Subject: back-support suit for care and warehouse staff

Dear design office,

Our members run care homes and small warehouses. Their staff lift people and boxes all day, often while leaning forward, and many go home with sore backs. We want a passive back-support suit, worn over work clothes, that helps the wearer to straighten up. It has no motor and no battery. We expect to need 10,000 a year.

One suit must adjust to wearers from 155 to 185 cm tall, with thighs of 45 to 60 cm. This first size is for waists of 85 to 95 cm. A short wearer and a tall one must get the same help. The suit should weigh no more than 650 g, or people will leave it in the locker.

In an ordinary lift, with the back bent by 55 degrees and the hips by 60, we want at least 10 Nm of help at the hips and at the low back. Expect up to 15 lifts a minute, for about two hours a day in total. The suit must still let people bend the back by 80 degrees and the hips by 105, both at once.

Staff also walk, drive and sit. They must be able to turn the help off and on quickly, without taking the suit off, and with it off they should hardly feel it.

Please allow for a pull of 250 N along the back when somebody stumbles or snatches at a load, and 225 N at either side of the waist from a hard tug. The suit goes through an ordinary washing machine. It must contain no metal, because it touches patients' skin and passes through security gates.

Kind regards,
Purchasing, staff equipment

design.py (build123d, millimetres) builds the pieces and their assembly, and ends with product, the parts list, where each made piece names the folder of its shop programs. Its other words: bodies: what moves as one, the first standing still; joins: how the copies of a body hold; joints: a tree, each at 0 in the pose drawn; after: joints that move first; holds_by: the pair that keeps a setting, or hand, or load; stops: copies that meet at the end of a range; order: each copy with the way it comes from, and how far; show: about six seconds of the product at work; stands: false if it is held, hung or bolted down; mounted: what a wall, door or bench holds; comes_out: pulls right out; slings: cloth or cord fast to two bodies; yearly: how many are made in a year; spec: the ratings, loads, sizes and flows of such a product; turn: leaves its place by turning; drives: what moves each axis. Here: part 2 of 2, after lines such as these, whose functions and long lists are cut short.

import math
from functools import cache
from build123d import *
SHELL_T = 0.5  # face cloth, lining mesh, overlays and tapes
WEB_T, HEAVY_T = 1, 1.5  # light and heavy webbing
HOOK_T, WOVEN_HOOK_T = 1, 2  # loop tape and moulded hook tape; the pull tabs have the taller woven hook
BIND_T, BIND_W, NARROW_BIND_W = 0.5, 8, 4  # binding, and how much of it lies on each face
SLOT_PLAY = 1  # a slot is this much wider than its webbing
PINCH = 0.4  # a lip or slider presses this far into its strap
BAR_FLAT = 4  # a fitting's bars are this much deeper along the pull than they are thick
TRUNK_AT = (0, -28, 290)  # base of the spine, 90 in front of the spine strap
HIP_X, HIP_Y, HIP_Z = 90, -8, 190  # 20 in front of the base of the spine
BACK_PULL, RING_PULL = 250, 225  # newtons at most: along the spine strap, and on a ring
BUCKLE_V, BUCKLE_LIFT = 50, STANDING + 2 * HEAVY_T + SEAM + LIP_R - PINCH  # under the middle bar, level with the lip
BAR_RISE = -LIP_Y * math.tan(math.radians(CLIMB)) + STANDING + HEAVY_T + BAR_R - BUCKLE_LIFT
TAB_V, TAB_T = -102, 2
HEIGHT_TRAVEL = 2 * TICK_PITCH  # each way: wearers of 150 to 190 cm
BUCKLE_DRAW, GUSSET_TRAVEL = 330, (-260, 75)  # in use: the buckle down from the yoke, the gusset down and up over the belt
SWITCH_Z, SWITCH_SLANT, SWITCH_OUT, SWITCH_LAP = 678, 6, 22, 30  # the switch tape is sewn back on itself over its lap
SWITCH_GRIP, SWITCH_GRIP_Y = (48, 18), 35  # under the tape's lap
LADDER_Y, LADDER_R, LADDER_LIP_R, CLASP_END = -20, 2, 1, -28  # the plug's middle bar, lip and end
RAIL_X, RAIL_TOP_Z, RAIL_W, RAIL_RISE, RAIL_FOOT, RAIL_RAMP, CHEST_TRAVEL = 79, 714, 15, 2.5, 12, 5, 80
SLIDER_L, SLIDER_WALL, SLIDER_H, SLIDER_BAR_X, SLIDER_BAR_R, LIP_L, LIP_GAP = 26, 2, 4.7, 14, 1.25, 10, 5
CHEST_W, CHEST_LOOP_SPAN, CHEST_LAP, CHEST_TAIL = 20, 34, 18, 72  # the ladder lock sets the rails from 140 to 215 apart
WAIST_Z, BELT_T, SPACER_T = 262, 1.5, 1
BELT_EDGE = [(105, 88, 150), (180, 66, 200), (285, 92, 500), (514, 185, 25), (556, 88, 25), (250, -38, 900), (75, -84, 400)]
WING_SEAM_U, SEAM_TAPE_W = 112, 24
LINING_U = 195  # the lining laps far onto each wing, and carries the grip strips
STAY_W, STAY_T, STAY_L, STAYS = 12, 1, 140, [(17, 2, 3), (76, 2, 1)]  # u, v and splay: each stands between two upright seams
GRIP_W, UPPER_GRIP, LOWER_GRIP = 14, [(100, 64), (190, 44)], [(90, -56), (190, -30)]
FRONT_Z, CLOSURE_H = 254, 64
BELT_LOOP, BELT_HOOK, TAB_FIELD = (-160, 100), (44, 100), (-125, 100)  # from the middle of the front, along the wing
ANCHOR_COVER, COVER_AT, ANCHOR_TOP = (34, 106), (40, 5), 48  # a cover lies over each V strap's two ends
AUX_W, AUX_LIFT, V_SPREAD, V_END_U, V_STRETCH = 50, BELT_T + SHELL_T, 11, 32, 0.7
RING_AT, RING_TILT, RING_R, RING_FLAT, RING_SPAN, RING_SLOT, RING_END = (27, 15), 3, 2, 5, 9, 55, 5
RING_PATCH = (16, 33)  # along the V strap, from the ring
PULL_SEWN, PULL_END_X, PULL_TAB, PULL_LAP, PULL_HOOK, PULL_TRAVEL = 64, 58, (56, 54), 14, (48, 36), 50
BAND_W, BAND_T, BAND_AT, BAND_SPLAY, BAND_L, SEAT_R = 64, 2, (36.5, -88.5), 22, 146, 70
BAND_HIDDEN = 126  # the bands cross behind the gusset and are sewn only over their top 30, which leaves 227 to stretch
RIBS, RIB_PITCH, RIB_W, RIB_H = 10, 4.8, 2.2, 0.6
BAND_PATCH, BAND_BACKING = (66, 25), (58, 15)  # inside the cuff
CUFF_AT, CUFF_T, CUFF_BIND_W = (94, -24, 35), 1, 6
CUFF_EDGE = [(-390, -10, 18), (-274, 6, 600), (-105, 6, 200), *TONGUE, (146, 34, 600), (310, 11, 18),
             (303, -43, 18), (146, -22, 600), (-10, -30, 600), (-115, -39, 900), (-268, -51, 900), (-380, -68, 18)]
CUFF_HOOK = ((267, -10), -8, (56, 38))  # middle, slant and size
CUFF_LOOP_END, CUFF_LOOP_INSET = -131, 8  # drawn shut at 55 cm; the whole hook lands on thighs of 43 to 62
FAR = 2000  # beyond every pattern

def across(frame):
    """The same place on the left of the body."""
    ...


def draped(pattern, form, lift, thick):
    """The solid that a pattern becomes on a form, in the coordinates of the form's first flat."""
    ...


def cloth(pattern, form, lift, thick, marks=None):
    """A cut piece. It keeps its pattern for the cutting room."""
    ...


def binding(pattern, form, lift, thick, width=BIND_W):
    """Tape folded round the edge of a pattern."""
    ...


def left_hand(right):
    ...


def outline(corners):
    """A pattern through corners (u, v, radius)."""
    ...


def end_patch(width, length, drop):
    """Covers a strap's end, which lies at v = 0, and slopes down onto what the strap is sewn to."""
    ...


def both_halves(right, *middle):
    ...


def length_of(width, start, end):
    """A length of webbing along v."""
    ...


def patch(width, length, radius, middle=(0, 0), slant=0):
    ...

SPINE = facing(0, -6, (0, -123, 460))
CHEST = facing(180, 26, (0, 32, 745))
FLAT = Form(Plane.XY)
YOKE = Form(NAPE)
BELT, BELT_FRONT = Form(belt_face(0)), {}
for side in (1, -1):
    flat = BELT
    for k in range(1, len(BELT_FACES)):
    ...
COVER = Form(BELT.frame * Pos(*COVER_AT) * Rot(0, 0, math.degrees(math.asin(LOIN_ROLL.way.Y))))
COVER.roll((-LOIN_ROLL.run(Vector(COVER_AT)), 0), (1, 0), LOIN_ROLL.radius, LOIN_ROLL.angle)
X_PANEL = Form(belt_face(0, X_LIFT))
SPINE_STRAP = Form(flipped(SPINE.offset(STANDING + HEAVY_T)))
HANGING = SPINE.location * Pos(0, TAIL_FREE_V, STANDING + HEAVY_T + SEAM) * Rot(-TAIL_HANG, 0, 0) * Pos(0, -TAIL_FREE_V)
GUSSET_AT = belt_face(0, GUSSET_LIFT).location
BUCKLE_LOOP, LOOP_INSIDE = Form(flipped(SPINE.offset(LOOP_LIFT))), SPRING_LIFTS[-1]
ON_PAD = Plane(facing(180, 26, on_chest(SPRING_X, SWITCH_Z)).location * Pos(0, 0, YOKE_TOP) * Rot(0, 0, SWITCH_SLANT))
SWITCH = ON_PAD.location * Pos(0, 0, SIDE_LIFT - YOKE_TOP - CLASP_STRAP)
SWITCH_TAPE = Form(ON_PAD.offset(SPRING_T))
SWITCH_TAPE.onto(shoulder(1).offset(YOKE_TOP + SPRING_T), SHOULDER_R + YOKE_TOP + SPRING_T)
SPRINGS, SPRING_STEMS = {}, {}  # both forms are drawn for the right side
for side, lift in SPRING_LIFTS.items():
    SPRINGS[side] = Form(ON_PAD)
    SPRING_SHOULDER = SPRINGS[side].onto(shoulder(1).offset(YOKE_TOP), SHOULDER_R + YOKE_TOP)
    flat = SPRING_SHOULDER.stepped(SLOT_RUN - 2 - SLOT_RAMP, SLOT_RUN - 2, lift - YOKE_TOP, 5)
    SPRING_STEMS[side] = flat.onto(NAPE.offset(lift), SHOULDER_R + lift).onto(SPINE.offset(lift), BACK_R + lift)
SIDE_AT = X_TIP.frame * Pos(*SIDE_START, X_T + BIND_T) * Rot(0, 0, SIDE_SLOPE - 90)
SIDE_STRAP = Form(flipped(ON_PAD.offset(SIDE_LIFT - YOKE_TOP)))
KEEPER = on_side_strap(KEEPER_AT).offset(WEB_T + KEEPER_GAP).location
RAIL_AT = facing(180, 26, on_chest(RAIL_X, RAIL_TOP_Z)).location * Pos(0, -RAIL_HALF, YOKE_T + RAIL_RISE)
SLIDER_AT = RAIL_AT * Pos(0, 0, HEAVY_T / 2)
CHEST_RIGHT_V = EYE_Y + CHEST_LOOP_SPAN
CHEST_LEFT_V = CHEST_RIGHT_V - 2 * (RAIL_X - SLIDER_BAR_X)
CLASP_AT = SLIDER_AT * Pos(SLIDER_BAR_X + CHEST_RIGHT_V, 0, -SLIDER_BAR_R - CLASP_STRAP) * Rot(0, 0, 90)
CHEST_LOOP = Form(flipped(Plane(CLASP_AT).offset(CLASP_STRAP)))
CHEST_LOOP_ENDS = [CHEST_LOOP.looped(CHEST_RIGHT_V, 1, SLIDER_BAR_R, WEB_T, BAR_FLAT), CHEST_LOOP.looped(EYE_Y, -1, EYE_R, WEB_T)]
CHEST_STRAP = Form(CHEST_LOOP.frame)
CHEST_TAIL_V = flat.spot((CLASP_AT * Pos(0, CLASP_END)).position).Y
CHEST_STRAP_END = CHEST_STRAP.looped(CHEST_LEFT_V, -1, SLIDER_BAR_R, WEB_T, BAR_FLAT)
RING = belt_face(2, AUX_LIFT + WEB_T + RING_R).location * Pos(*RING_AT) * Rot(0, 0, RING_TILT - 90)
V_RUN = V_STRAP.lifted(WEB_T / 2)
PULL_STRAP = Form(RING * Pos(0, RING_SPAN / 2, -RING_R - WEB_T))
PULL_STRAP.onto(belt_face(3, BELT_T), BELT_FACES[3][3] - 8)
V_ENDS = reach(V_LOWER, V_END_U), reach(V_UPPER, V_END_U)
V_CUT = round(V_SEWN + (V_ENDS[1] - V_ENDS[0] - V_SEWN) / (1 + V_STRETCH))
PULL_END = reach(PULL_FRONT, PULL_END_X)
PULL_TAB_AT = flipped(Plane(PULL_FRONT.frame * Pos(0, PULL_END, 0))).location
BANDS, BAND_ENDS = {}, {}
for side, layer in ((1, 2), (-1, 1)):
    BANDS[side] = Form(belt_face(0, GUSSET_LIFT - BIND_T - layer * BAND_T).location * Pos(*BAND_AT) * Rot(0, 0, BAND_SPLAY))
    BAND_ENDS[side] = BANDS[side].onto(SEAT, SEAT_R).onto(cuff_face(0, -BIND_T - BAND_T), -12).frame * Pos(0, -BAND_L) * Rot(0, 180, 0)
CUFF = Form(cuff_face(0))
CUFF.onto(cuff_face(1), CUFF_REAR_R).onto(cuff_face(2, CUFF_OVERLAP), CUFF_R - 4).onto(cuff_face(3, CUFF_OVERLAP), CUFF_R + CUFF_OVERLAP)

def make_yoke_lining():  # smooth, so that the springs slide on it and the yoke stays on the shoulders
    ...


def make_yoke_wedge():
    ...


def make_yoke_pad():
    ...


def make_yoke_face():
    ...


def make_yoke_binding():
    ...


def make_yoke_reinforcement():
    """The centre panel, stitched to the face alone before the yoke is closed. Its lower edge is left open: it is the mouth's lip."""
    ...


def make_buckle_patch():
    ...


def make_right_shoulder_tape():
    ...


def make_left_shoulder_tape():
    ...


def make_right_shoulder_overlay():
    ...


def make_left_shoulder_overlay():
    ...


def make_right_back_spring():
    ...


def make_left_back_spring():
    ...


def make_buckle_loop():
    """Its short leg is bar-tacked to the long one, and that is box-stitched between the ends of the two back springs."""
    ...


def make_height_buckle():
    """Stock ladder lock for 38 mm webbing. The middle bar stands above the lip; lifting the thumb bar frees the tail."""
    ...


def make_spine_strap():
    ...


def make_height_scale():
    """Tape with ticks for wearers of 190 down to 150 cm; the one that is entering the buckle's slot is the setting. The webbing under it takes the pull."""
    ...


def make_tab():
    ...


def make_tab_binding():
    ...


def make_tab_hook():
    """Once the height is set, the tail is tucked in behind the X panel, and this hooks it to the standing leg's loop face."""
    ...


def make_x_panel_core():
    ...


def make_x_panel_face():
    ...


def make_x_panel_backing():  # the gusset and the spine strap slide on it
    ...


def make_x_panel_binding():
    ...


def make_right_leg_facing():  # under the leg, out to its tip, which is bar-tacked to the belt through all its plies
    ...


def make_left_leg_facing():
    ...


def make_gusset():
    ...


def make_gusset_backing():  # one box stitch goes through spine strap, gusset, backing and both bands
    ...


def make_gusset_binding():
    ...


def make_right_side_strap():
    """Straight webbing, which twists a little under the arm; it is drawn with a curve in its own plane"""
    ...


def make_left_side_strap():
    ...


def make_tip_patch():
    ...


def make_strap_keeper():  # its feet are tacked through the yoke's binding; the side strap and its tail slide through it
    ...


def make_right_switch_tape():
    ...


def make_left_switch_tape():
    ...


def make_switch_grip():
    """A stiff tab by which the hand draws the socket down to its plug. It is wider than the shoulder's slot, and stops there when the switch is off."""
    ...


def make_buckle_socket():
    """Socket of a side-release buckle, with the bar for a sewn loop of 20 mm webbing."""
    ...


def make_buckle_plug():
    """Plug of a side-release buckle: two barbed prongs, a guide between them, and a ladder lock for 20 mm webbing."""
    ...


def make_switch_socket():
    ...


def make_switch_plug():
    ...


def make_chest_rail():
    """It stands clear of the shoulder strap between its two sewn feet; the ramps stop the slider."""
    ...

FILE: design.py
def make_chest_slider():
    """Stock slider for a chest strap. Two bridges press the rail onto two lips; folded lengthwise, the rail comes out between the lips."""
    channel, bite = RAIL_W + SLOT_PLAY, (HEAVY_T - PINCH) / 2
    with BuildPart() as slider:
        with BuildSketch() as frame:
            with Locations((-channel / 2 - SLIDER_WALL, 0)):
                RectangleRounded(channel / 2 + SLIDER_WALL + SLIDER_BAR_X + BAR_FLAT + 2, SLIDER_L, 2, align=(Align.MIN, Align.CENTER))
            Rectangle(channel, FAR, mode=Mode.SUBTRACT)
            with Locations((channel / 2 + SLIDER_WALL, 0)):
                Rectangle(SLIDER_BAR_X, CHEST_W + SLOT_PLAY, align=(Align.MIN, Align.CENTER), mode=Mode.SUBTRACT)
        extrude(frame.sketch, SLIDER_H / 2, both=True)
        with BuildSketch(Plane.XY.offset(bite)) as bridges:
            with GridLocations(0, (SLIDER_L + LIP_L) / 2 + 2, 1, 2):
                Rectangle(channel + 1, (SLIDER_L - LIP_L) / 2 - 2)
        extrude(bridges.sketch, SLIDER_H / 2 - bite)
        with BuildSketch(Plane.XY.offset(-SLIDER_H / 2)) as lips:
            Rectangle(channel + 1, LIP_L)
            Rectangle(LIP_GAP, LIP_L, mode=Mode.SUBTRACT)
        extrude(lips.sketch, SLIDER_H / 2 - bite)
        with BuildSketch(Plane.XZ) as bar:
            with Locations((SLIDER_BAR_X + BAR_FLAT / 2, 0)):
                SlotCenterToCenter(BAR_FLAT, 2 * SLIDER_BAR_R)
        extrude(bar.sketch, (CHEST_W + SLOT_PLAY + 1) / 2, both=True)
        fillet(slider.edges(Select.NEW), SLOT_PLAY / 2 - 0.05)
    return slider.part


def make_chest_loop():
    middle = CHEST_RIGHT_V - CHEST_LOOP_SPAN / 2 + BAR_FLAT / 2
    ends = [flat.spot((CLASP_AT * Pos(0, middle + way)).position).Y for way, flat in zip((1, -1), CHEST_LOOP_ENDS)]
    return cloth(length_of(CHEST_W, *ends), CHEST_LOOP, 0, WEB_T)


def make_chest_strap():
    end = CHEST_STRAP_END.spot((CLASP_AT * Pos(0, CHEST_LEFT_V + CHEST_LAP)).position).Y
    return cloth(length_of(CHEST_W, end, CHEST_TAIL_V + CHEST_TAIL), CHEST_STRAP, 0, WEB_T)


def make_chest_buckle_socket():
    return make_buckle_socket()


def make_chest_buckle_plug():
    return make_buckle_plug()


# ================================================================ belt
@cache
def belt_pattern():
    return outline(both_halves(BELT_EDGE))


def belt_part(start, end, inset=0):
    """The belt's pattern between two upright seams."""
    with BuildSketch() as pattern:
        add(belt_pattern())
        if inset:
            offset(amount=-inset)
        with Locations(((start + end) / 2, 0)):
            Rectangle(abs(end - start), FAR, mode=Mode.INTERSECT)
    return pattern.sketch


def make_back_lining():
    return cloth(belt_part(-LINING_U, LINING_U, BIND_W + 0.5), BELT, -SHELL_T, SHELL_T)


def make_stay_spacer():  # its four slots are the stays' pockets
    with BuildSketch() as pattern:
        add(belt_part(-WING_SEAM_U, WING_SEAM_U))
        for u, v, splay in STAYS:
            for side in (1, -1):
                with Locations((side * u, v)):
                    SlotOverall(STAY_L + 1, STAY_W + 1, rotation=90 - side * splay, mode=Mode.SUBTRACT)
    return cloth(pattern.sketch, BELT, 0, SPACER_T)


def make_back_mesh():
    return cloth(belt_part(-WING_SEAM_U, WING_SEAM_U), BELT, SPACER_T, SHELL_T)


def make_stay():  # 40,000 N mm2 in bending: each bears 20 N on end
    with BuildPart() as stay:
        with BuildSketch():
            SlotOverall(STAY_L, STAY_W, rotation=90)
        extrude(amount=STAY_T)
    return stay.part


def make_right_wing():
    return cloth(belt_part(WING_SEAM_U, FAR), BELT, 0, BELT_T)


def make_left_wing():
    return cloth(belt_part(-FAR, -WING_SEAM_U), BELT, 0, BELT_T)


def make_belt_binding():
    return binding(belt_pattern(), BELT, 0, BELT_T)


@cache
def make_right_seam_tape():
    return cloth(belt_part(WING_SEAM_U - SEAM_TAPE_W / 2, WING_SEAM_U + SEAM_TAPE_W / 2, BIND_W + 0.5), BELT, BELT_T, SHELL_T)


def make_left_seam_tape():
    return left_hand(make_right_seam_tape())


def grip_strip(line):
    """Gripper tape, eased round the belt's flare; its ends are trimmed round."""
    edge = lambda k: [(u, v + k * GRIP_W / 2, 5 if (u, v) == line[-1] else 100) for u, v in line]
    return cloth(outline(both_halves([*edge(1), *reversed(edge(-1))])), BELT, -2 * SHELL_T, SHELL_T)


def make_upper_grip_strip():
    return grip_strip(UPPER_GRIP)


def make_lower_grip_strip():
    return grip_strip(LOWER_GRIP)


def closure(side, span, lift):
    """Hook or loop tape across the front of a wing."""
    flat = BELT_FRONT[side]
    middle, ahead = (flat.spot((-side * s, 0, FRONT_Z)) for s in (sum(span) / 2, sum(span) / 2 + 1))
    slant = math.degrees(math.atan2((ahead - middle).Y, (ahead - middle).X))
    return cloth(patch(span[1] - span[0], CLOSURE_H, 8, middle, slant), BELT, lift, HOOK_T)


def make_belt_loop_tape():  # the belt is drawn shut at 86 cm, and the whole hook lands from 80 to 100
    return closure(-1, BELT_LOOP, BELT_T)


def make_belt_hook_tape():
    return closure(1, BELT_HOOK, -HOOK_T)


def make_pull_tab_field():
    return closure(1, TAB_FIELD, BELT_T)


def make_anchor_patch():  # takes the V straps and the X panel's legs
    half = WING_SEAM_U - SEAM_TAPE_W / 2 - 0.5
    with BuildSketch() as pattern:
        add(belt_part(-half, half, BIND_W + 0.5))
        with Locations((0, ANCHOR_TOP)):
            Rectangle(FAR, FAR, align=(Align.CENTER, Align.MIN), mode=Mode.SUBTRACT)
    return cloth(pattern.sketch, BELT, BELT_T, SHELL_T)


def make_anchor_cover():
    return cloth(patch(*ANCHOR_COVER, 3), COVER, AUX_LIFT + 2 * WEB_T, SHELL_T)


@cache
def make_right_v_strap():
    """Drawn stretched, as it is worn."""
    return cloth(length_of(AUX_W, *V_ENDS), V_RUN, -WEB_T / 2, WEB_T)


def make_left_v_strap():
    return left_hand(make_right_v_strap())


@cache
def make_right_ring_patch():
    return cloth(length_of(AUX_W - 2, *RING_PATCH), V_RUN, -WEB_T / 2 - SHELL_T, SHELL_T)


def make_left_ring_patch():
    return left_hand(make_right_ring_patch())


def make_ring():
    """Rectangular ring for 50 mm webbing, which crosses its rear bar at a slant."""
    with BuildPart() as ring:
        with BuildSketch() as ends:
            RectangleRounded(RING_SLOT + 2 * RING_END, RING_SPAN + 2 * (RING_R + RING_FLAT) + 3, RING_END - 0.5)
            Rectangle(RING_SLOT, FAR, mode=Mode.SUBTRACT)
        extrude(ends.sketch, RING_R + 1, both=True)
        with BuildSketch(Plane.YZ) as bars:
            with GridLocations(RING_SPAN + RING_FLAT, 0, 2, 1):
                SlotCenterToCenter(RING_FLAT, 2 * RING_R)
        extrude(bars.sketch, RING_SLOT / 2 + 0.5, both=True)
        fillet(ring.edges(Select.NEW), 0.8)
    return ring.part


@cache
def make_right_pull_strap():
    return cloth(length_of(AUX_W, PULL_END, PULL_SEWN), PULL_STRAP, 0, WEB_T)


def make_left_pull_strap():
    return left_hand(make_right_pull_strap())


def make_pull_tab():  # its back is loop-faced, so that the other tab may lap over it
    return cloth(patch(*PULL_TAB, 10, (0, PULL_LAP - PULL_TAB[1] / 2)), FLAT, 0, HEAVY_T)


def make_pull_hook():
    return cloth(patch(*PULL_HOOK, 5, (0, -0.5 - PULL_HOOK[1] / 2)), FLAT, -WOVEN_HOOK_T, WOVEN_HOOK_T)


# ================================================================ bands and cuffs
def band_on(form):
    """Woven elastic with ten rubber ribs."""
    with BuildPart() as band:
        add(draped(length_of(BAND_W, BAND_HIDDEN, -BAND_L), form, 0, BAND_T - RIB_H), clean=False)
        rib = length_of(RIB_W, BAND_HIDDEN - 1, 1 - BAND_L)
        add([draped(Pos((k - (RIBS - 1) / 2) * RIB_PITCH, 0) * rib, form, BAND_T - 2 * RIB_H, 2 * RIB_H) for k in range(RIBS)], clean=False)
    return band.part


def make_right_band():
    return band_on(BANDS[1])


def make_left_band():
    return left_hand(band_on(BANDS[-1]))


def make_band_patch():  # covers the band's end on the inside of the cuff
    return end_patch(*BAND_PATCH, BAND_T + BIND_T)


def make_band_backing():  # the band's end is box-stitched through it to the inside of the tongue
    return cloth(patch(*BAND_BACKING, 2, (0, BAND_BACKING[1] / 2)), FLAT, 0, SHELL_T)


@cache
def make_right_cuff():
    return cloth(outline(CUFF_EDGE), CUFF, 0, CUFF_T)


def make_left_cuff():
    return left_hand(make_right_cuff())


@cache
def make_right_cuff_binding():
    return binding(outline(CUFF_EDGE), CUFF, 0, CUFF_T, CUFF_BIND_W)


def make_left_cuff_binding():
    return left_hand(make_right_cuff_binding())


@cache
def make_right_cuff_hook():
    middle, slant, size = CUFF_HOOK
    return cloth(patch(*size, 6, middle, slant), CUFF, -HOOK_T, HOOK_T)


def make_left_cuff_hook():
    return left_hand(make_right_cuff_hook())


@cache
def make_right_cuff_loop():
    with BuildSketch() as pattern:
        add(outline(CUFF_EDGE))
        offset(amount=-CUFF_BIND_W)
        with Locations((CUFF_LOOP_END, 0)):
            Rectangle(FAR, FAR, align=(Align.MAX, Align.CENTER), mode=Mode.INTERSECT)
        offset(amount=CUFF_BIND_W - CUFF_LOOP_INSET)
    return cloth(pattern.sketch, CUFF, CUFF_T, HOOK_T)


def make_left_cuff_loop():
    return left_hand(make_right_cuff_loop())


# ================================================================ places
HERE = Location()
BUCKLE_AT = SPINE.location * Pos(0, BUCKLE_V, BUCKLE_LIFT)
TAB_AT = HANGING * Pos(0, TAB_V, HEAVY_T + BIND_T)
BAND_ENDS_AT = BAND_ENDS[1], across(BAND_ENDS[-1])
STAYS_AT = [BELT.tangent(side * u, v).location * Rot(0, 0, -side * splay) for u, v, splay in STAYS for side in (1, -1)]


def pair(frame, piece, then=HERE):
    """The right copy, then the left."""
    return [place * then * piece for place in (frame, across(frame))]


if __name__ == "__main__":
    assembly = Compound(children=[
        BELT.frame * make_back_lining(),  # Back lining-1
        BELT.frame * make_stay_spacer(),  # Stay spacer-1
        *[place * make_stay() for place in STAYS_AT],  # Stay
        BELT.frame * make_back_mesh(),  # Back mesh-1
        BELT.frame * make_right_wing(),  # Right wing-1
        BELT.frame * make_left_wing(),  # Left wing-1
        BELT.frame * make_belt_binding(),  # Belt binding-1
        BELT.frame * make_right_seam_tape(),  # Right seam tape-1
        BELT.frame * make_left_seam_tape(),  # Left seam tape-1
        BELT.frame * make_upper_grip_strip(),  # Upper grip strip-1
        BELT.frame * make_lower_grip_strip(),  # Lower grip strip-1
        BELT.frame * make_belt_loop_tape(),  # Belt loop tape-1
        BELT.frame * make_belt_hook_tape(),  # Belt hook tape-1
        BELT.frame * make_pull_tab_field(),  # Pull tab field-1
        BELT.frame * make_anchor_patch(),  # Anchor patch-1
        *[place * make_anchor_cover() for place in (COVER.frame, across(COVER.frame) * Rot(0, 0, 180))],  # Anchor cover
        V_RUN.frame * make_right_v_strap(),  # Right V strap-1
        across(V_RUN.frame) * make_left_v_strap(),  # Left V strap-1
        V_RUN.frame * make_right_ring_patch(),  # Right ring patch-1
        across(V_RUN.frame) * make_left_ring_patch(),  # Left ring patch-1
        *pair(RING, make_ring()),  # Ring
        PULL_STRAP.frame * make_right_pull_strap(),  # Right pull strap-1
        across(PULL_STRAP.frame) * make_left_pull_strap(),  # Left pull strap-1
        *pair(PULL_TAB_AT, make_pull_tab()),  # Pull tab
        *pair(PULL_TAB_AT, make_pull_hook()),  # Pull hook
        GUSSET_AT * make_gusset(),  # Gusset-1
        GUSSET_AT * make_gusset_backing(),  # Gusset backing-1
        GUSSET_AT * make_gusset_binding(),  # Gusset binding-1
        BANDS[1].frame * make_right_band(),  # Right band-1
        across(BANDS[-1].frame) * make_left_band(),  # Left band-1
        *[place * make_band_patch() for place in BAND_ENDS_AT],  # Band patch
        *[place * Pos(0, 0, -BAND_T - SHELL_T) * make_band_backing() for place in BAND_ENDS_AT],  # Band backing
        CUFF.frame * make_right_cuff(),  # Right cuff-1
        CUFF.frame * make_right_cuff_binding(),  # Right cuff binding-1
        CUFF.frame * make_right_cuff_hook(),  # Right cuff hook-1
        CUFF.frame * make_right_cuff_loop(),  # Right cuff loop-1
        across(CUFF.frame) * make_left_cuff(),  # Left cuff-1
        across(CUFF.frame) * make_left_cuff_binding(),  # Left cuff binding-1
        across(CUFF.frame) * make_left_cuff_hook(),  # Left cuff hook-1
        across(CUFF.frame) * make_left_cuff_loop(),  # Left cuff loop-1
        X_PANEL.frame * make_x_panel_backing(),  # X panel backing-1
        X_PANEL.frame * make_x_panel_core(),  # X panel core-1
        X_PANEL.frame * make_x_panel_face(),  # X panel face-1
        X_PANEL.frame * make_x_panel_binding(),  # X panel binding-1
        X_PANEL.frame * make_right_leg_facing(),  # Right leg facing-1
        X_PANEL.frame * make_left_leg_facing(),  # Left leg facing-1
        SIDE_STRAP.frame * make_right_side_strap(),  # Right side strap-1
        across(SIDE_STRAP.frame) * make_left_side_strap(),  # Left side strap-1
        *pair(SIDE_AT, make_tip_patch(), Pos(0, 0, WEB_T)),  # Tip patch
        SPINE_STRAP.frame * make_spine_strap(),  # Spine strap-1
        SPINE_STRAP.frame * make_height_scale(),  # Height scale-1
        TAB_AT * make_tab(),  # Tab-1
        TAB_AT * make_tab_binding(),  # Tab binding-1
        TAB_AT * make_tab_hook(),  # Tab hook-1
        BUCKLE_AT * make_height_buckle(),  # Height buckle-1
        BUCKLE_LOOP.frame * make_buckle_loop(),  # Buckle loop-1
        YOKE.frame * make_yoke_lining(),  # Yoke lining-1
        YOKE.frame * make_yoke_pad(),  # Yoke pad-1
        YOKE.frame * make_yoke_wedge(),  # Yoke wedge-1
        YOKE.frame * make_yoke_face(),  # Yoke face-1
        YOKE.frame * make_yoke_binding(),  # Yoke binding-1
        YOKE.frame * make_yoke_reinforcement(),  # Yoke reinforcement-1
        YOKE.frame * make_buckle_patch(),  # Buckle patch-1
        YOKE.frame * make_right_shoulder_overlay(),  # Right shoulder overlay-1
        YOKE.frame * make_left_shoulder_overlay(),  # Left shoulder overlay-1
        YOKE.frame * make_right_shoulder_tape(),  # Right shoulder tape-1
        YOKE.frame * make_left_shoulder_tape(),  # Left shoulder tape-1
        SPRINGS[1].frame * make_right_back_spring(),  # Right back spring-1
        across(SPRINGS[-1].frame) * make_left_back_spring(),  # Left back spring-1
        SWITCH_TAPE.frame * make_right_switch_tape(),  # Right switch tape-1
        across(SWITCH_TAPE.frame) * make_left_switch_tape(),  # Left switch tape-1
        *pair(ON_PAD.location, make_switch_grip(), Pos(0, SWITCH_GRIP_Y)),  # Switch grip
        *pair(SWITCH, make_switch_socket()),  # Switch socket
        *pair(SWITCH, make_switch_plug()),  # Switch plug
        *pair(KEEPER, make_strap_keeper(), Rot(0, 0, 90)),  # Strap keeper
        *pair(RAIL_AT, make_chest_rail()),  # Chest rail
        *[place * make_chest_slider() for place in (SLIDER_AT, across(SLIDER_AT) * Rot(0, 0, 180))],  # Chest slider
        CHEST_LOOP.frame * make_chest_loop(),  # Chest loop-1
        CHEST_STRAP.frame * make_chest_strap(),  # Chest strap-1
        CLASP_AT * make_chest_buckle_socket(),  # Chest buckle socket-1
        CLASP_AT * make_chest_buckle_plug(),  # Chest buckle plug-1
    ])


# ================================================================ product
BLACK, COAL, GREY, SLATE = "#18181b fabric", "#242428 fabric", "#2e2e32 fabric", "#2a2932 fabric"
HANDS = ("Right", "Left")
RIBBED = "ribbed woven elastic 64 mm, 110 N at twice its length, stretches by 120%, where polyester yarns lock it and hold 500 N"
SPRING_ELASTIC = "heavy woven elastic 38 x 1.5 mm, 60 N at twice its length, stretches by 140%, where polyester yarns lock it and hold 500 N"
BELT_ELASTIC = f"woven elastic 50 x 1 mm, 55 N at twice its length, stretches by 120%, where polyester yarns lock it and hold 450 N, cut to {V_CUT}"
NARROW_WEBBING = "polyester webbing 20 x 1 mm, no stretch, holds 3 kN"
CLASP = "side-release buckle for 20 mm webbing, with a ladder lock on its plug, holds 500 N"

# The roll that each cut piece comes off. The shop calls them all fabric
WOVEN, MESH, TRICOT = "woven nylon 500 D, no stretch", "polyester mesh", "smooth nylon tricot"
LAMINATE, STRETCH = "foam laminate with a nylon face", "stretch laminate, 30% along the girth"
LOOP_CLOTH, TAPE = "loop-faced heavy nylon", "white polyester tape"
HOOK, WOVEN_HOOK, LOOP = "moulded hook tape", "woven nylon hook tape", "nylon loop tape"


def made(material, finish, *names):
    return {name: {"folder": name.lower().replace(" ", "_"), "material": material, "finish": finish} for name in names}


def cut(roll, finish, *names):
    return {name: {**piece, "cloth": roll} for name, piece in made("fabric", finish, *names).items()}


def handed(*names):
    return [f"{hand} {name}" for name in names for hand in HANDS]


def bought(what, material, finish, *names, **more):
    return {name: {"bought": what, "material": material, "finish": finish, **more} for name in names}


def lengths(what, finish, *names, material="fabric"):
    """Lengths of something that is sold by the metre."""
    return {name: {"bought": f"{what}, by the metre: the {name[0].lower()}{name[1:]}", "material": material, "finish": finish} for name in names}


def one(*names):
    return [f"{name}-1" for name in names]


def two(*names):
    return [f"{name}-{k}" for name in names for k in (1, 2)]


def sewn(first, *others):
    return [[first, other, "sew"] for other in others]


def put(copies, way, travel=120):
    return {"put": copies, "from": tuple(way), "travel": travel}


def worked_in(copies, how="threaded"):
    return {"put": copies, "in_place": how}


def side_of(k, name):
    """The right (1) or left (2) copy of a handed piece."""
    return f"{HANDS[k - 1]} {name}-1"


def on_side(k, vector):
    return (vector.X if k == 1 else -vector.X, vector.Y, vector.Z)


SIDES = [(1, "right"), (2, "left")]
BACKWARD, FORWARD, UP = (0, -1, 0), (0, 1, 0), (0, 0, 1)

product = {
    "name": "Passive back-support suit",
    "yearly": 10000,
    "pieces": {
        **cut(WOVEN, BLACK, "Yoke reinforcement", "Buckle patch", "Gusset", "Gusset backing", "Band patch", "Band backing", *handed("leg facing")),
        **cut(WOVEN, COAL, "Yoke face", "X panel face", "Anchor patch", *handed("shoulder overlay")),
        **cut(WOVEN, GREY, "Tip patch", "Anchor cover", *handed("ring patch")),
        **cut(MESH, BLACK, "Back lining"),
        **cut(MESH, COAL, "Back mesh"),
        **cut(TRICOT, BLACK, "Yoke lining", "X panel backing"),
        **cut(LAMINATE, BLACK, "Tab", "X panel core"),
        **cut(STRETCH, BLACK, *handed("cuff")),
        **cut(STRETCH, SLATE, *handed("wing")),
        **cut(LOOP_CLOTH, COAL, "Pull tab"),
        **cut(TAPE, "white fabric", "Height scale"),
        **cut(HOOK, BLACK, "Tab hook", "Belt hook tape", *handed("cuff hook")),
        **cut(WOVEN_HOOK, BLACK, "Pull hook"),
        **cut(LOOP, BLACK, "Belt loop tape", *handed("cuff loop")),
        **cut(LOOP, COAL, "Pull tab field"),
        **made("foam", "grey foam", "Yoke pad", "Yoke wedge", "Stay spacer"),
        **made("PP", "black plastic", "Switch grip"),
        **bought("bias binding tape 25 mm, by the metre", "fabric", COAL, "Yoke binding"),
        **bought("bias binding tape 20 mm, by the metre", "fabric", COAL, "X panel binding", "Belt binding"),
        **bought("bias binding tape 15 mm, by the metre", "fabric", BLACK, *handed("cuff binding")),
        **bought("bias binding tape 10 mm, by the metre", "fabric", GREY, "Tab binding", "Gusset binding"),
        # Tapes, webbing and elastics are woven to their width, and are only parted from the reel with a hot knife.
        **lengths("seam tape 13 mm", BLACK, *handed("shoulder tape")),
        **lengths("seam tape 24 mm", GREY, *handed("seam tape")),
        **lengths("silicone gripper tape 14 x 0.5 mm", "dark grey rubber", "Upper grip strip", "Lower grip strip", material="silicone"),
        **lengths("polyester webbing 15 x 1 mm", BLACK, "Strap keeper"),
        **lengths("polyester webbing 15 x 1.5 mm", BLACK, "Chest rail"),
        **lengths(NARROW_WEBBING, BLACK, "Chest loop", "Chest strap", *handed("switch tape")),
        **lengths(NARROW_WEBBING, COAL, *handed("side strap")),
        **lengths("polyester webbing 38 x 1 mm, no stretch", GREY, "Buckle loop"),
        **lengths("loop-faced polyester webbing 38 x 1.5 mm, no stretch", COAL, "Spine strap"),
        **lengths("loop-faced polyester webbing 50 x 1 mm, no stretch", GREY, *handed("pull strap")),
        **lengths(RIBBED, COAL, *handed("band")),
        **lengths(SPRING_ELASTIC, BLACK, *handed("back spring")),
        **lengths(BELT_ELASTIC, GREY, *handed("V strap")),
        **bought("corset stay 12 x 1 x 140, pultruded glass-fibre", "glass-fibre epoxy", "white plastic", "Stay", grams=3.2),
        **bought("rectangular ring for 50 mm webbing, holds 900 N", "PA6-GF30", "black plastic", "Ring"),
        **bought("ladder lock for 38 mm webbing, holds 900 N", "PA6-GF30", "#303036 plastic", "Height buckle"),
        **bought("chest strap slider for a 15 mm rail and 20 mm webbing", "acetal (POM)", "black plastic", "Chest slider"),
        **bought(f"{CLASP}: the switches", "acetal (POM)", "black plastic", "Switch socket", "Switch plug"),
        **bought(f"{CLASP}: the chest strap's", "acetal (POM)", "black plastic", "Chest buckle socket", "Chest buckle plug"),
    },
    # The spine strap, with its scale and tab, turns with the trunk; its foot is sewn to the gusset, and its fold lies in the buckle.
    "bodies": {
        "waist": one("Back lining"),
        "gusset": one("Gusset", "Gusset backing", "Gusset binding", *handed("band")),
        "spine": one("Spine strap", "Height scale", "Tab", "Tab binding", "Tab hook"),
        "harness": [*one("Yoke lining", "Yoke pad", "Yoke wedge", "Yoke face", "Yoke binding", "Yoke reinforcement", "Buckle patch",
                         *handed("shoulder overlay", "shoulder tape", "back spring", "switch tape")), *two("Switch grip", "Switch socket", "Strap keeper", "Chest rail")],
        "buckle": one("Height buckle", "Buckle loop"),
        "chest strap": [*two("Chest slider"), *one("Chest loop", "Chest strap", "Chest buckle socket", "Chest buckle plug")],
        **{f"{hand} plug": [f"Switch plug-{k}", side_of(k, "side strap")] for k, hand in SIDES},
        **{f"{hand} thigh": [f"Band patch-{k}", f"Band backing-{k}", *(side_of(k, name) for name in ("cuff", "cuff binding", "cuff hook", "cuff loop"))] for k, hand in SIDES},
        **{f"{hand} pull tab": [f"Pull tab-{k}", f"Pull hook-{k}"] for k, hand in SIDES},
    },

    # A seam goes through all the plies that it meets, and is listed from each ply to the next
    "joins": [
        *sewn("Back lining-1", *one("Stay spacer", "Upper grip strip", "Lower grip strip", *handed("wing"))),
        *sewn("Back mesh-1", *one("Stay spacer", "Belt binding", "Anchor patch", *handed("seam tape"))),
        *sewn("Belt binding-1", *one(*handed("wing"))),
        *sewn("Left wing-1", "Belt loop tape-1"),
        *sewn("Right wing-1", *one("Belt hook tape", "Pull tab field")),
        *sewn("Anchor patch-1", *one(*handed("V strap"))),
        *sewn("X panel core-1", *one("X panel backing", "X panel face", "X panel binding")),
        *sewn("X panel face-1", "X panel binding-1"),
        *sewn("X panel binding-1", *one(*handed("side strap", "leg facing"))),
        *sewn("Left band-1", *one("Right band", "Gusset backing")),  # at their upper ends only
        *sewn("Gusset-1", *one("Gusset backing", "Gusset binding", "Spine strap")),
        *sewn("Spine strap-1", *one("Height scale", "Tab binding")),
        *sewn("Height scale-1", "Gusset binding-1"),
        *sewn("Tab-1", *one("Tab binding", "Tab hook")),
        *sewn("Yoke binding-1", *one("Yoke lining", "Yoke pad", "Yoke wedge", "Yoke face"), *two("Strap keeper")),
        *sewn("Yoke pad-1", *one("Yoke lining", "Yoke face")),  # these two seams are the channel's sides
        *sewn("Yoke wedge-1", *one("Yoke lining", "Yoke face")),
        *sewn("Yoke face-1", *one("Yoke reinforcement", "Buckle patch", *handed("shoulder overlay", "shoulder tape")), *two("Chest rail")),
        *sewn("Buckle loop-1", *one(*handed("back spring"))),
        *[join for k, _ in SIDES for join in (
            *sewn(side_of(k, "wing"), side_of(k, "seam tape"), side_of(k, "pull strap")),
            *sewn(side_of(k, "leg facing"), "Anchor patch-1", side_of(k, "seam tape")),
            *sewn(f"Pull tab-{k}", side_of(k, "pull strap"), f"Pull hook-{k}"),
            *sewn(side_of(k, "V strap"), side_of(k, "ring patch"), f"Anchor cover-{k}"),
            *sewn(side_of(k, "V strap"), f"Ring-{k}"),
            *sewn(side_of(k, "cuff"), side_of(k, "cuff binding"), f"Band backing-{k}", side_of(k, "cuff hook"), side_of(k, "cuff loop"), f"Band patch-{k}"),
            *sewn(side_of(k, "band"), f"Band backing-{k}", side_of(k, "cuff binding"), f"Band patch-{k}"),
            *sewn(f"Tip patch-{k}", side_of(k, "side strap"), "X panel face-1"),
            *sewn("X panel face-1", side_of(k, "side strap")),
            *sewn(side_of(k, "switch tape"), side_of(k, "back spring"), f"Switch grip-{k}"))],
    ],
    "joints": [
        # Trunk and hips are the wearer's axes, and the wearer is their "load". The suit has no bearing there, only straps
        # In a deep squat the cuffs and the belt's front fold against each other, and the buckle follows its tucked tail in behind the X panel
        {"name": "trunk", "type": "ball", "on": "waist", "moves": "spine", "at": TRUNK_AT, "axis": UP, "range": {"lean": [0, 90], "tilt": [-25, 25], "turn": [-35, 35]}, "holds_by": "load"},
        # The strap feeds through the buckle, so that its tail and the tab move too, and the side straps are reset with it
        {"name": "height", "type": "slide", "on": "spine", "moves": "harness", "at": BUCKLE_AT.position, "axis": SPINE.y_dir, "range": [-HEIGHT_TRAVEL, HEIGHT_TRAVEL],
         "holds_by": ["Height buckle-1", "Spine strap-1"]},
        # These two float between the springs: the buckle draws the back springs out of the yoke, and the gusset slides behind the X panel.
        {"name": "draw", "type": "slide", "on": "harness", "moves": "buckle", "at": BUCKLE_AT.position, "axis": SPINE.y_dir, "range": [-BUCKLE_DRAW, 0],
         "after": {"trunk.lean": 90}, "holds_by": "load"},
        {"name": "gusset", "type": "slide", "on": "waist", "moves": "gusset", "at": GUSSET_AT.position, "axis": Plane(GUSSET_AT).y_dir, "range": GUSSET_TRAVEL, "holds_by": "load"},
        {"name": "chest strap", "type": "slide", "on": "harness", "moves": "chest strap", "at": CLASP_AT.position, "axis": CHEST.y_dir, "range": [-CHEST_TRAVEL / 2, CHEST_TRAVEL / 2],
         "holds_by": ["Chest slider-1", "Chest rail-1"]},
        *[joint for k, hand in SIDES for joint in (
            {"name": f"{hand} hip", "type": "hinge", "on": "waist", "moves": f"{hand} thigh", "at": on_side(k, Vector(HIP_X, HIP_Y, HIP_Z)), "axis": (1, 0, 0), "range": [0, 120], "holds_by": "load"},
            # The plug's prongs are pinched inward to let it out, and snap back when it is pushed home; they are drawn latched
            {"name": f"{hand} switch", "type": "slide", "on": "harness", "moves": f"{hand} plug", "at": on_side(k, SWITCH.position), "axis": on_side(k, -ON_PAD.y_dir),
             "range": [0, SWITCH_OUT], "comes_out": True, "holds_by": [f"Switch plug-{k}", f"Switch socket-{k}"]},
            # A pull tab has no guide or stop: the hand peels it, draws it round the belt's curve and sticks it back
            {"name": f"{hand} waist pull", "type": "slide", "on": "waist", "moves": f"{hand} pull tab", "at": on_side(k, PULL_TAB_AT.position), "axis": on_side(k, -Plane(PULL_TAB_AT).y_dir),
             "range": [-PULL_TRAVEL, 0], "holds_by": [f"Pull hook-{k}", "Pull tab field-1"]})],
    ],
    "stops": [{"joint": "chest strap", "at": way * CHEST_TRAVEL / 2, "between": ["Chest slider-1", "Chest rail-1"]} for way in (1, -1)],
    "slings": [
        ["Spine strap-1", "gusset", "buckle"],
        ["Height scale-1", "gusset", "buckle"],
        *[sling for k, hand in SIDES for sling in (
            [side_of(k, "band"), "gusset", f"{hand} thigh"], [side_of(k, "back spring"), "harness", "buckle"],
            [side_of(k, "side strap"), "waist", f"{hand} plug"], [side_of(k, "pull strap"), "waist", f"{hand} pull tab"])],
    ],
    # Passive, with no supply or wiring: the wearer moves every axis, and the elastic gives the work back.
    # The pull runs in one line: X panel, side straps, switches, back springs, buckle, spine strap, gusset, bands, cuffs. Only two pairs stretch:
    # the back springs (2 x 60 N over 318 free: 0.38 N/mm) and the bands (2 x 110 N over 227: 0.97). Together they have 0.27 N/mm at every height setting.
    # Trunk at 90 degrees: the line grows by 141 over the back and 124 at the sides, so 72 N and 9 N m. Each switch slides those 124 down the chest, short of its keeper.
    # Hips at 120 degrees: it grows by 287 over the seat, on an arm of 137, so 78 N and 5.3 N m a hip. A lift at 55 and 62 degrees: 88 N and 15 N m.
    # Both to their ends: 150 N, which stretches the back springs by 125% and the bands by 68%. The yoke and the chest strap stay where they are.
    # Switched off, each socket runs 110 up to its slot and each plug 150 down to its keeper: walking and a lean of 70 degrees are free, and sitting leaves 28 N.
    # Pulled on, each V strap is stretched by 70% between its seams: 77 N on its ring, 38 N at the hand.
    "drives": [],
    "order": [
        {"put": one("Back mesh")},
        put(one("Stay spacer"), FORWARD),
        put(one("Left wing"), FORWARD, 260),
        put(one("Belt loop tape"), FORWARD),
        {"group": "outer wing", "steps": [{"put": one("Right wing")}, put(one("Belt hook tape"), BACKWARD, 60), put(one("Pull tab field"), FORWARD)]},
        put(["@outer wing"], FORWARD, 260),
        worked_in(one("Belt binding"), "wound"),
        put(one(*handed("seam tape"), "Anchor patch"), BACKWARD),
        *[step for k, _ in SIDES for step in (
            put([f"Ring-{k}"], on_side(k, Plane(RING).z_dir)),
            worked_in([side_of(k, "V strap")]),
            put([side_of(k, "ring patch")], on_side(k, Plane(RING).z_dir)),
            put([f"Pull hook-{k}"], FORWARD),
            worked_in([side_of(k, "pull strap")]),
            put([f"Pull tab-{k}"], FORWARD))],
        put(two("Anchor cover"), BACKWARD),
        *[step for k, hand in SIDES for step in (
            {"group": f"{hand} leg", "steps": [
                {"put": [side_of(k, "cuff")]},
                put([side_of(k, "cuff hook")], UP),
                put([side_of(k, "cuff loop")], UP),
                worked_in([side_of(k, "cuff binding")], "wound"),
                put([f"Band backing-{k}"], UP),
                {"put": [side_of(k, "band")], "path": [(0, 10, 0), (0, 0, 120)]},
                {"put": [f"Band patch-{k}"], "path": [(0, 60, 0), (0, 0, -120)]}]},
            put([f"@{hand} leg"], BACKWARD, 260))],
        {"group": "gusset", "steps": [{"put": one("Gusset")}, worked_in(one("Gusset binding"), "wound"), put(one("Gusset backing"), FORWARD)]},
        put(["@gusset"], BACKWARD),
        {"group": "X panel", "steps": [
            {"put": one("X panel core")},
            put(one("X panel face"), BACKWARD),
            worked_in(one("X panel binding"), "wound"),
            put(one("X panel backing"), FORWARD),
            put(one(*handed("leg facing")), FORWARD)]},
        put(["@X panel"], BACKWARD),
        # The stays go in when every load seam of the belt is sewn.
        put([f"Stay-{n}" for n in (1, 2, 3, 4)], FORWARD, 40),
        {"group": "lining", "steps": [{"put": one("Back lining")}, put(one("Upper grip strip", "Lower grip strip"), FORWARD)]},
        {"put": ["@lining"], "path": [(0, 50, 0), (0, 0, 200)]},
        {"group": "harness", "steps": [
            {"put": one("Yoke lining")},
            put(one("Yoke pad", "Yoke wedge"), UP, 360),
            {"group": "face", "steps": [
                {"put": one("Yoke face")},
                put(one("Yoke reinforcement", "Buckle patch"), BACKWARD),
                put(one(*handed("shoulder tape", "shoulder overlay")), UP)]},
            put(["@face"], UP, 360),
            worked_in(one("Yoke binding"), "wound"),
            *[step for k, _ in SIDES for step in (
                put([f"Strap keeper-{k}"], on_side(k, Plane(KEEPER).z_dir), 40),
                put([f"Switch grip-{k}", f"Switch socket-{k}", f"Switch plug-{k}"], CHEST.z_dir, 40),
                worked_in([side_of(k, "back spring")]),
                worked_in([side_of(k, "switch tape")]))],
            put(one("Height buckle"), BACKWARD),
            worked_in(one("Buckle loop")),
            put(two("Chest slider"), CHEST.z_dir, 40),
            worked_in(two("Chest rail")),
            put(one("Chest buckle socket", "Chest buckle plug"), CHEST.z_dir, 40),
            worked_in(one("Chest loop", "Chest strap"))]},
        put(["@harness"], UP),
        worked_in(one("Spine strap")),  # the gusset is drawn out below the X panel for this seam
        worked_in(one("Height scale")),
        {"group": "tab", "steps": [{"put": one("Tab")}, worked_in(one("Tab binding"), "wound"), put(one("Tab hook"), FORWARD)]},
        put(["@tab"], BACKWARD),
        worked_in(one(*handed("side strap"))),
        put(two("Tip patch"), BACKWARD),
    ],
    "show": [
        {"move": {"right switch": SWITCH_OUT, "left switch": SWITCH_OUT, "height": -20, "chest strap": -30, "right waist pull": -25, "left waist pull": -25}, "seconds": 0.6},
        {"move": {"right switch": 0, "left switch": 0, "height": 0, "chest strap": 0, "right waist pull": 0, "left waist pull": 0}, "seconds": 0.6},
        {"move": {"trunk.lean": 55, "right hip": 62, "left hip": 62, "gusset": -60, "draw": -146}, "seconds": 1.4},
        {"move": {"trunk.lean": 0, "right hip": 0, "left hip": 0, "gusset": 0, "draw": 0}, "seconds": 1.3},
        {"move": {"trunk.turn": 25, "trunk.tilt": 8, "right hip": 30}, "seconds": 0.7},
        {"move": {"trunk.turn": -25, "trunk.tilt": -8, "right hip": 0, "left hip": 30}, "seconds": 0.8},
        {"move": {"trunk.turn": 0, "trunk.tilt": 0, "left hip": 0}, "seconds": 0.5},
    ],
    "stands": False,
    "mounted": one("Back lining"),  # it is worn: shoulders, waist and thighs hold it
    "spec": {
        "grams": 500,
        "loads": [
            {"on": "Height buckle-1", "newtons": BACK_PULL, "way": -SPINE.y_dir, "at": (BUCKLE_AT * Pos(0, 0, BAR_RISE)).position},
            {"on": "Switch plug-1", "newtons": BACK_PULL / 2, "way": -ON_PAD.y_dir, "at": (SWITCH * Pos(0, LADDER_Y)).position},
            {"on": "Ring-1", "newtons": RING_PULL, "way": Plane(RING).y_dir, "at": (RING * Pos(0, (RING_SPAN + RING_FLAT) / 2)).position},
        ],
    },
}
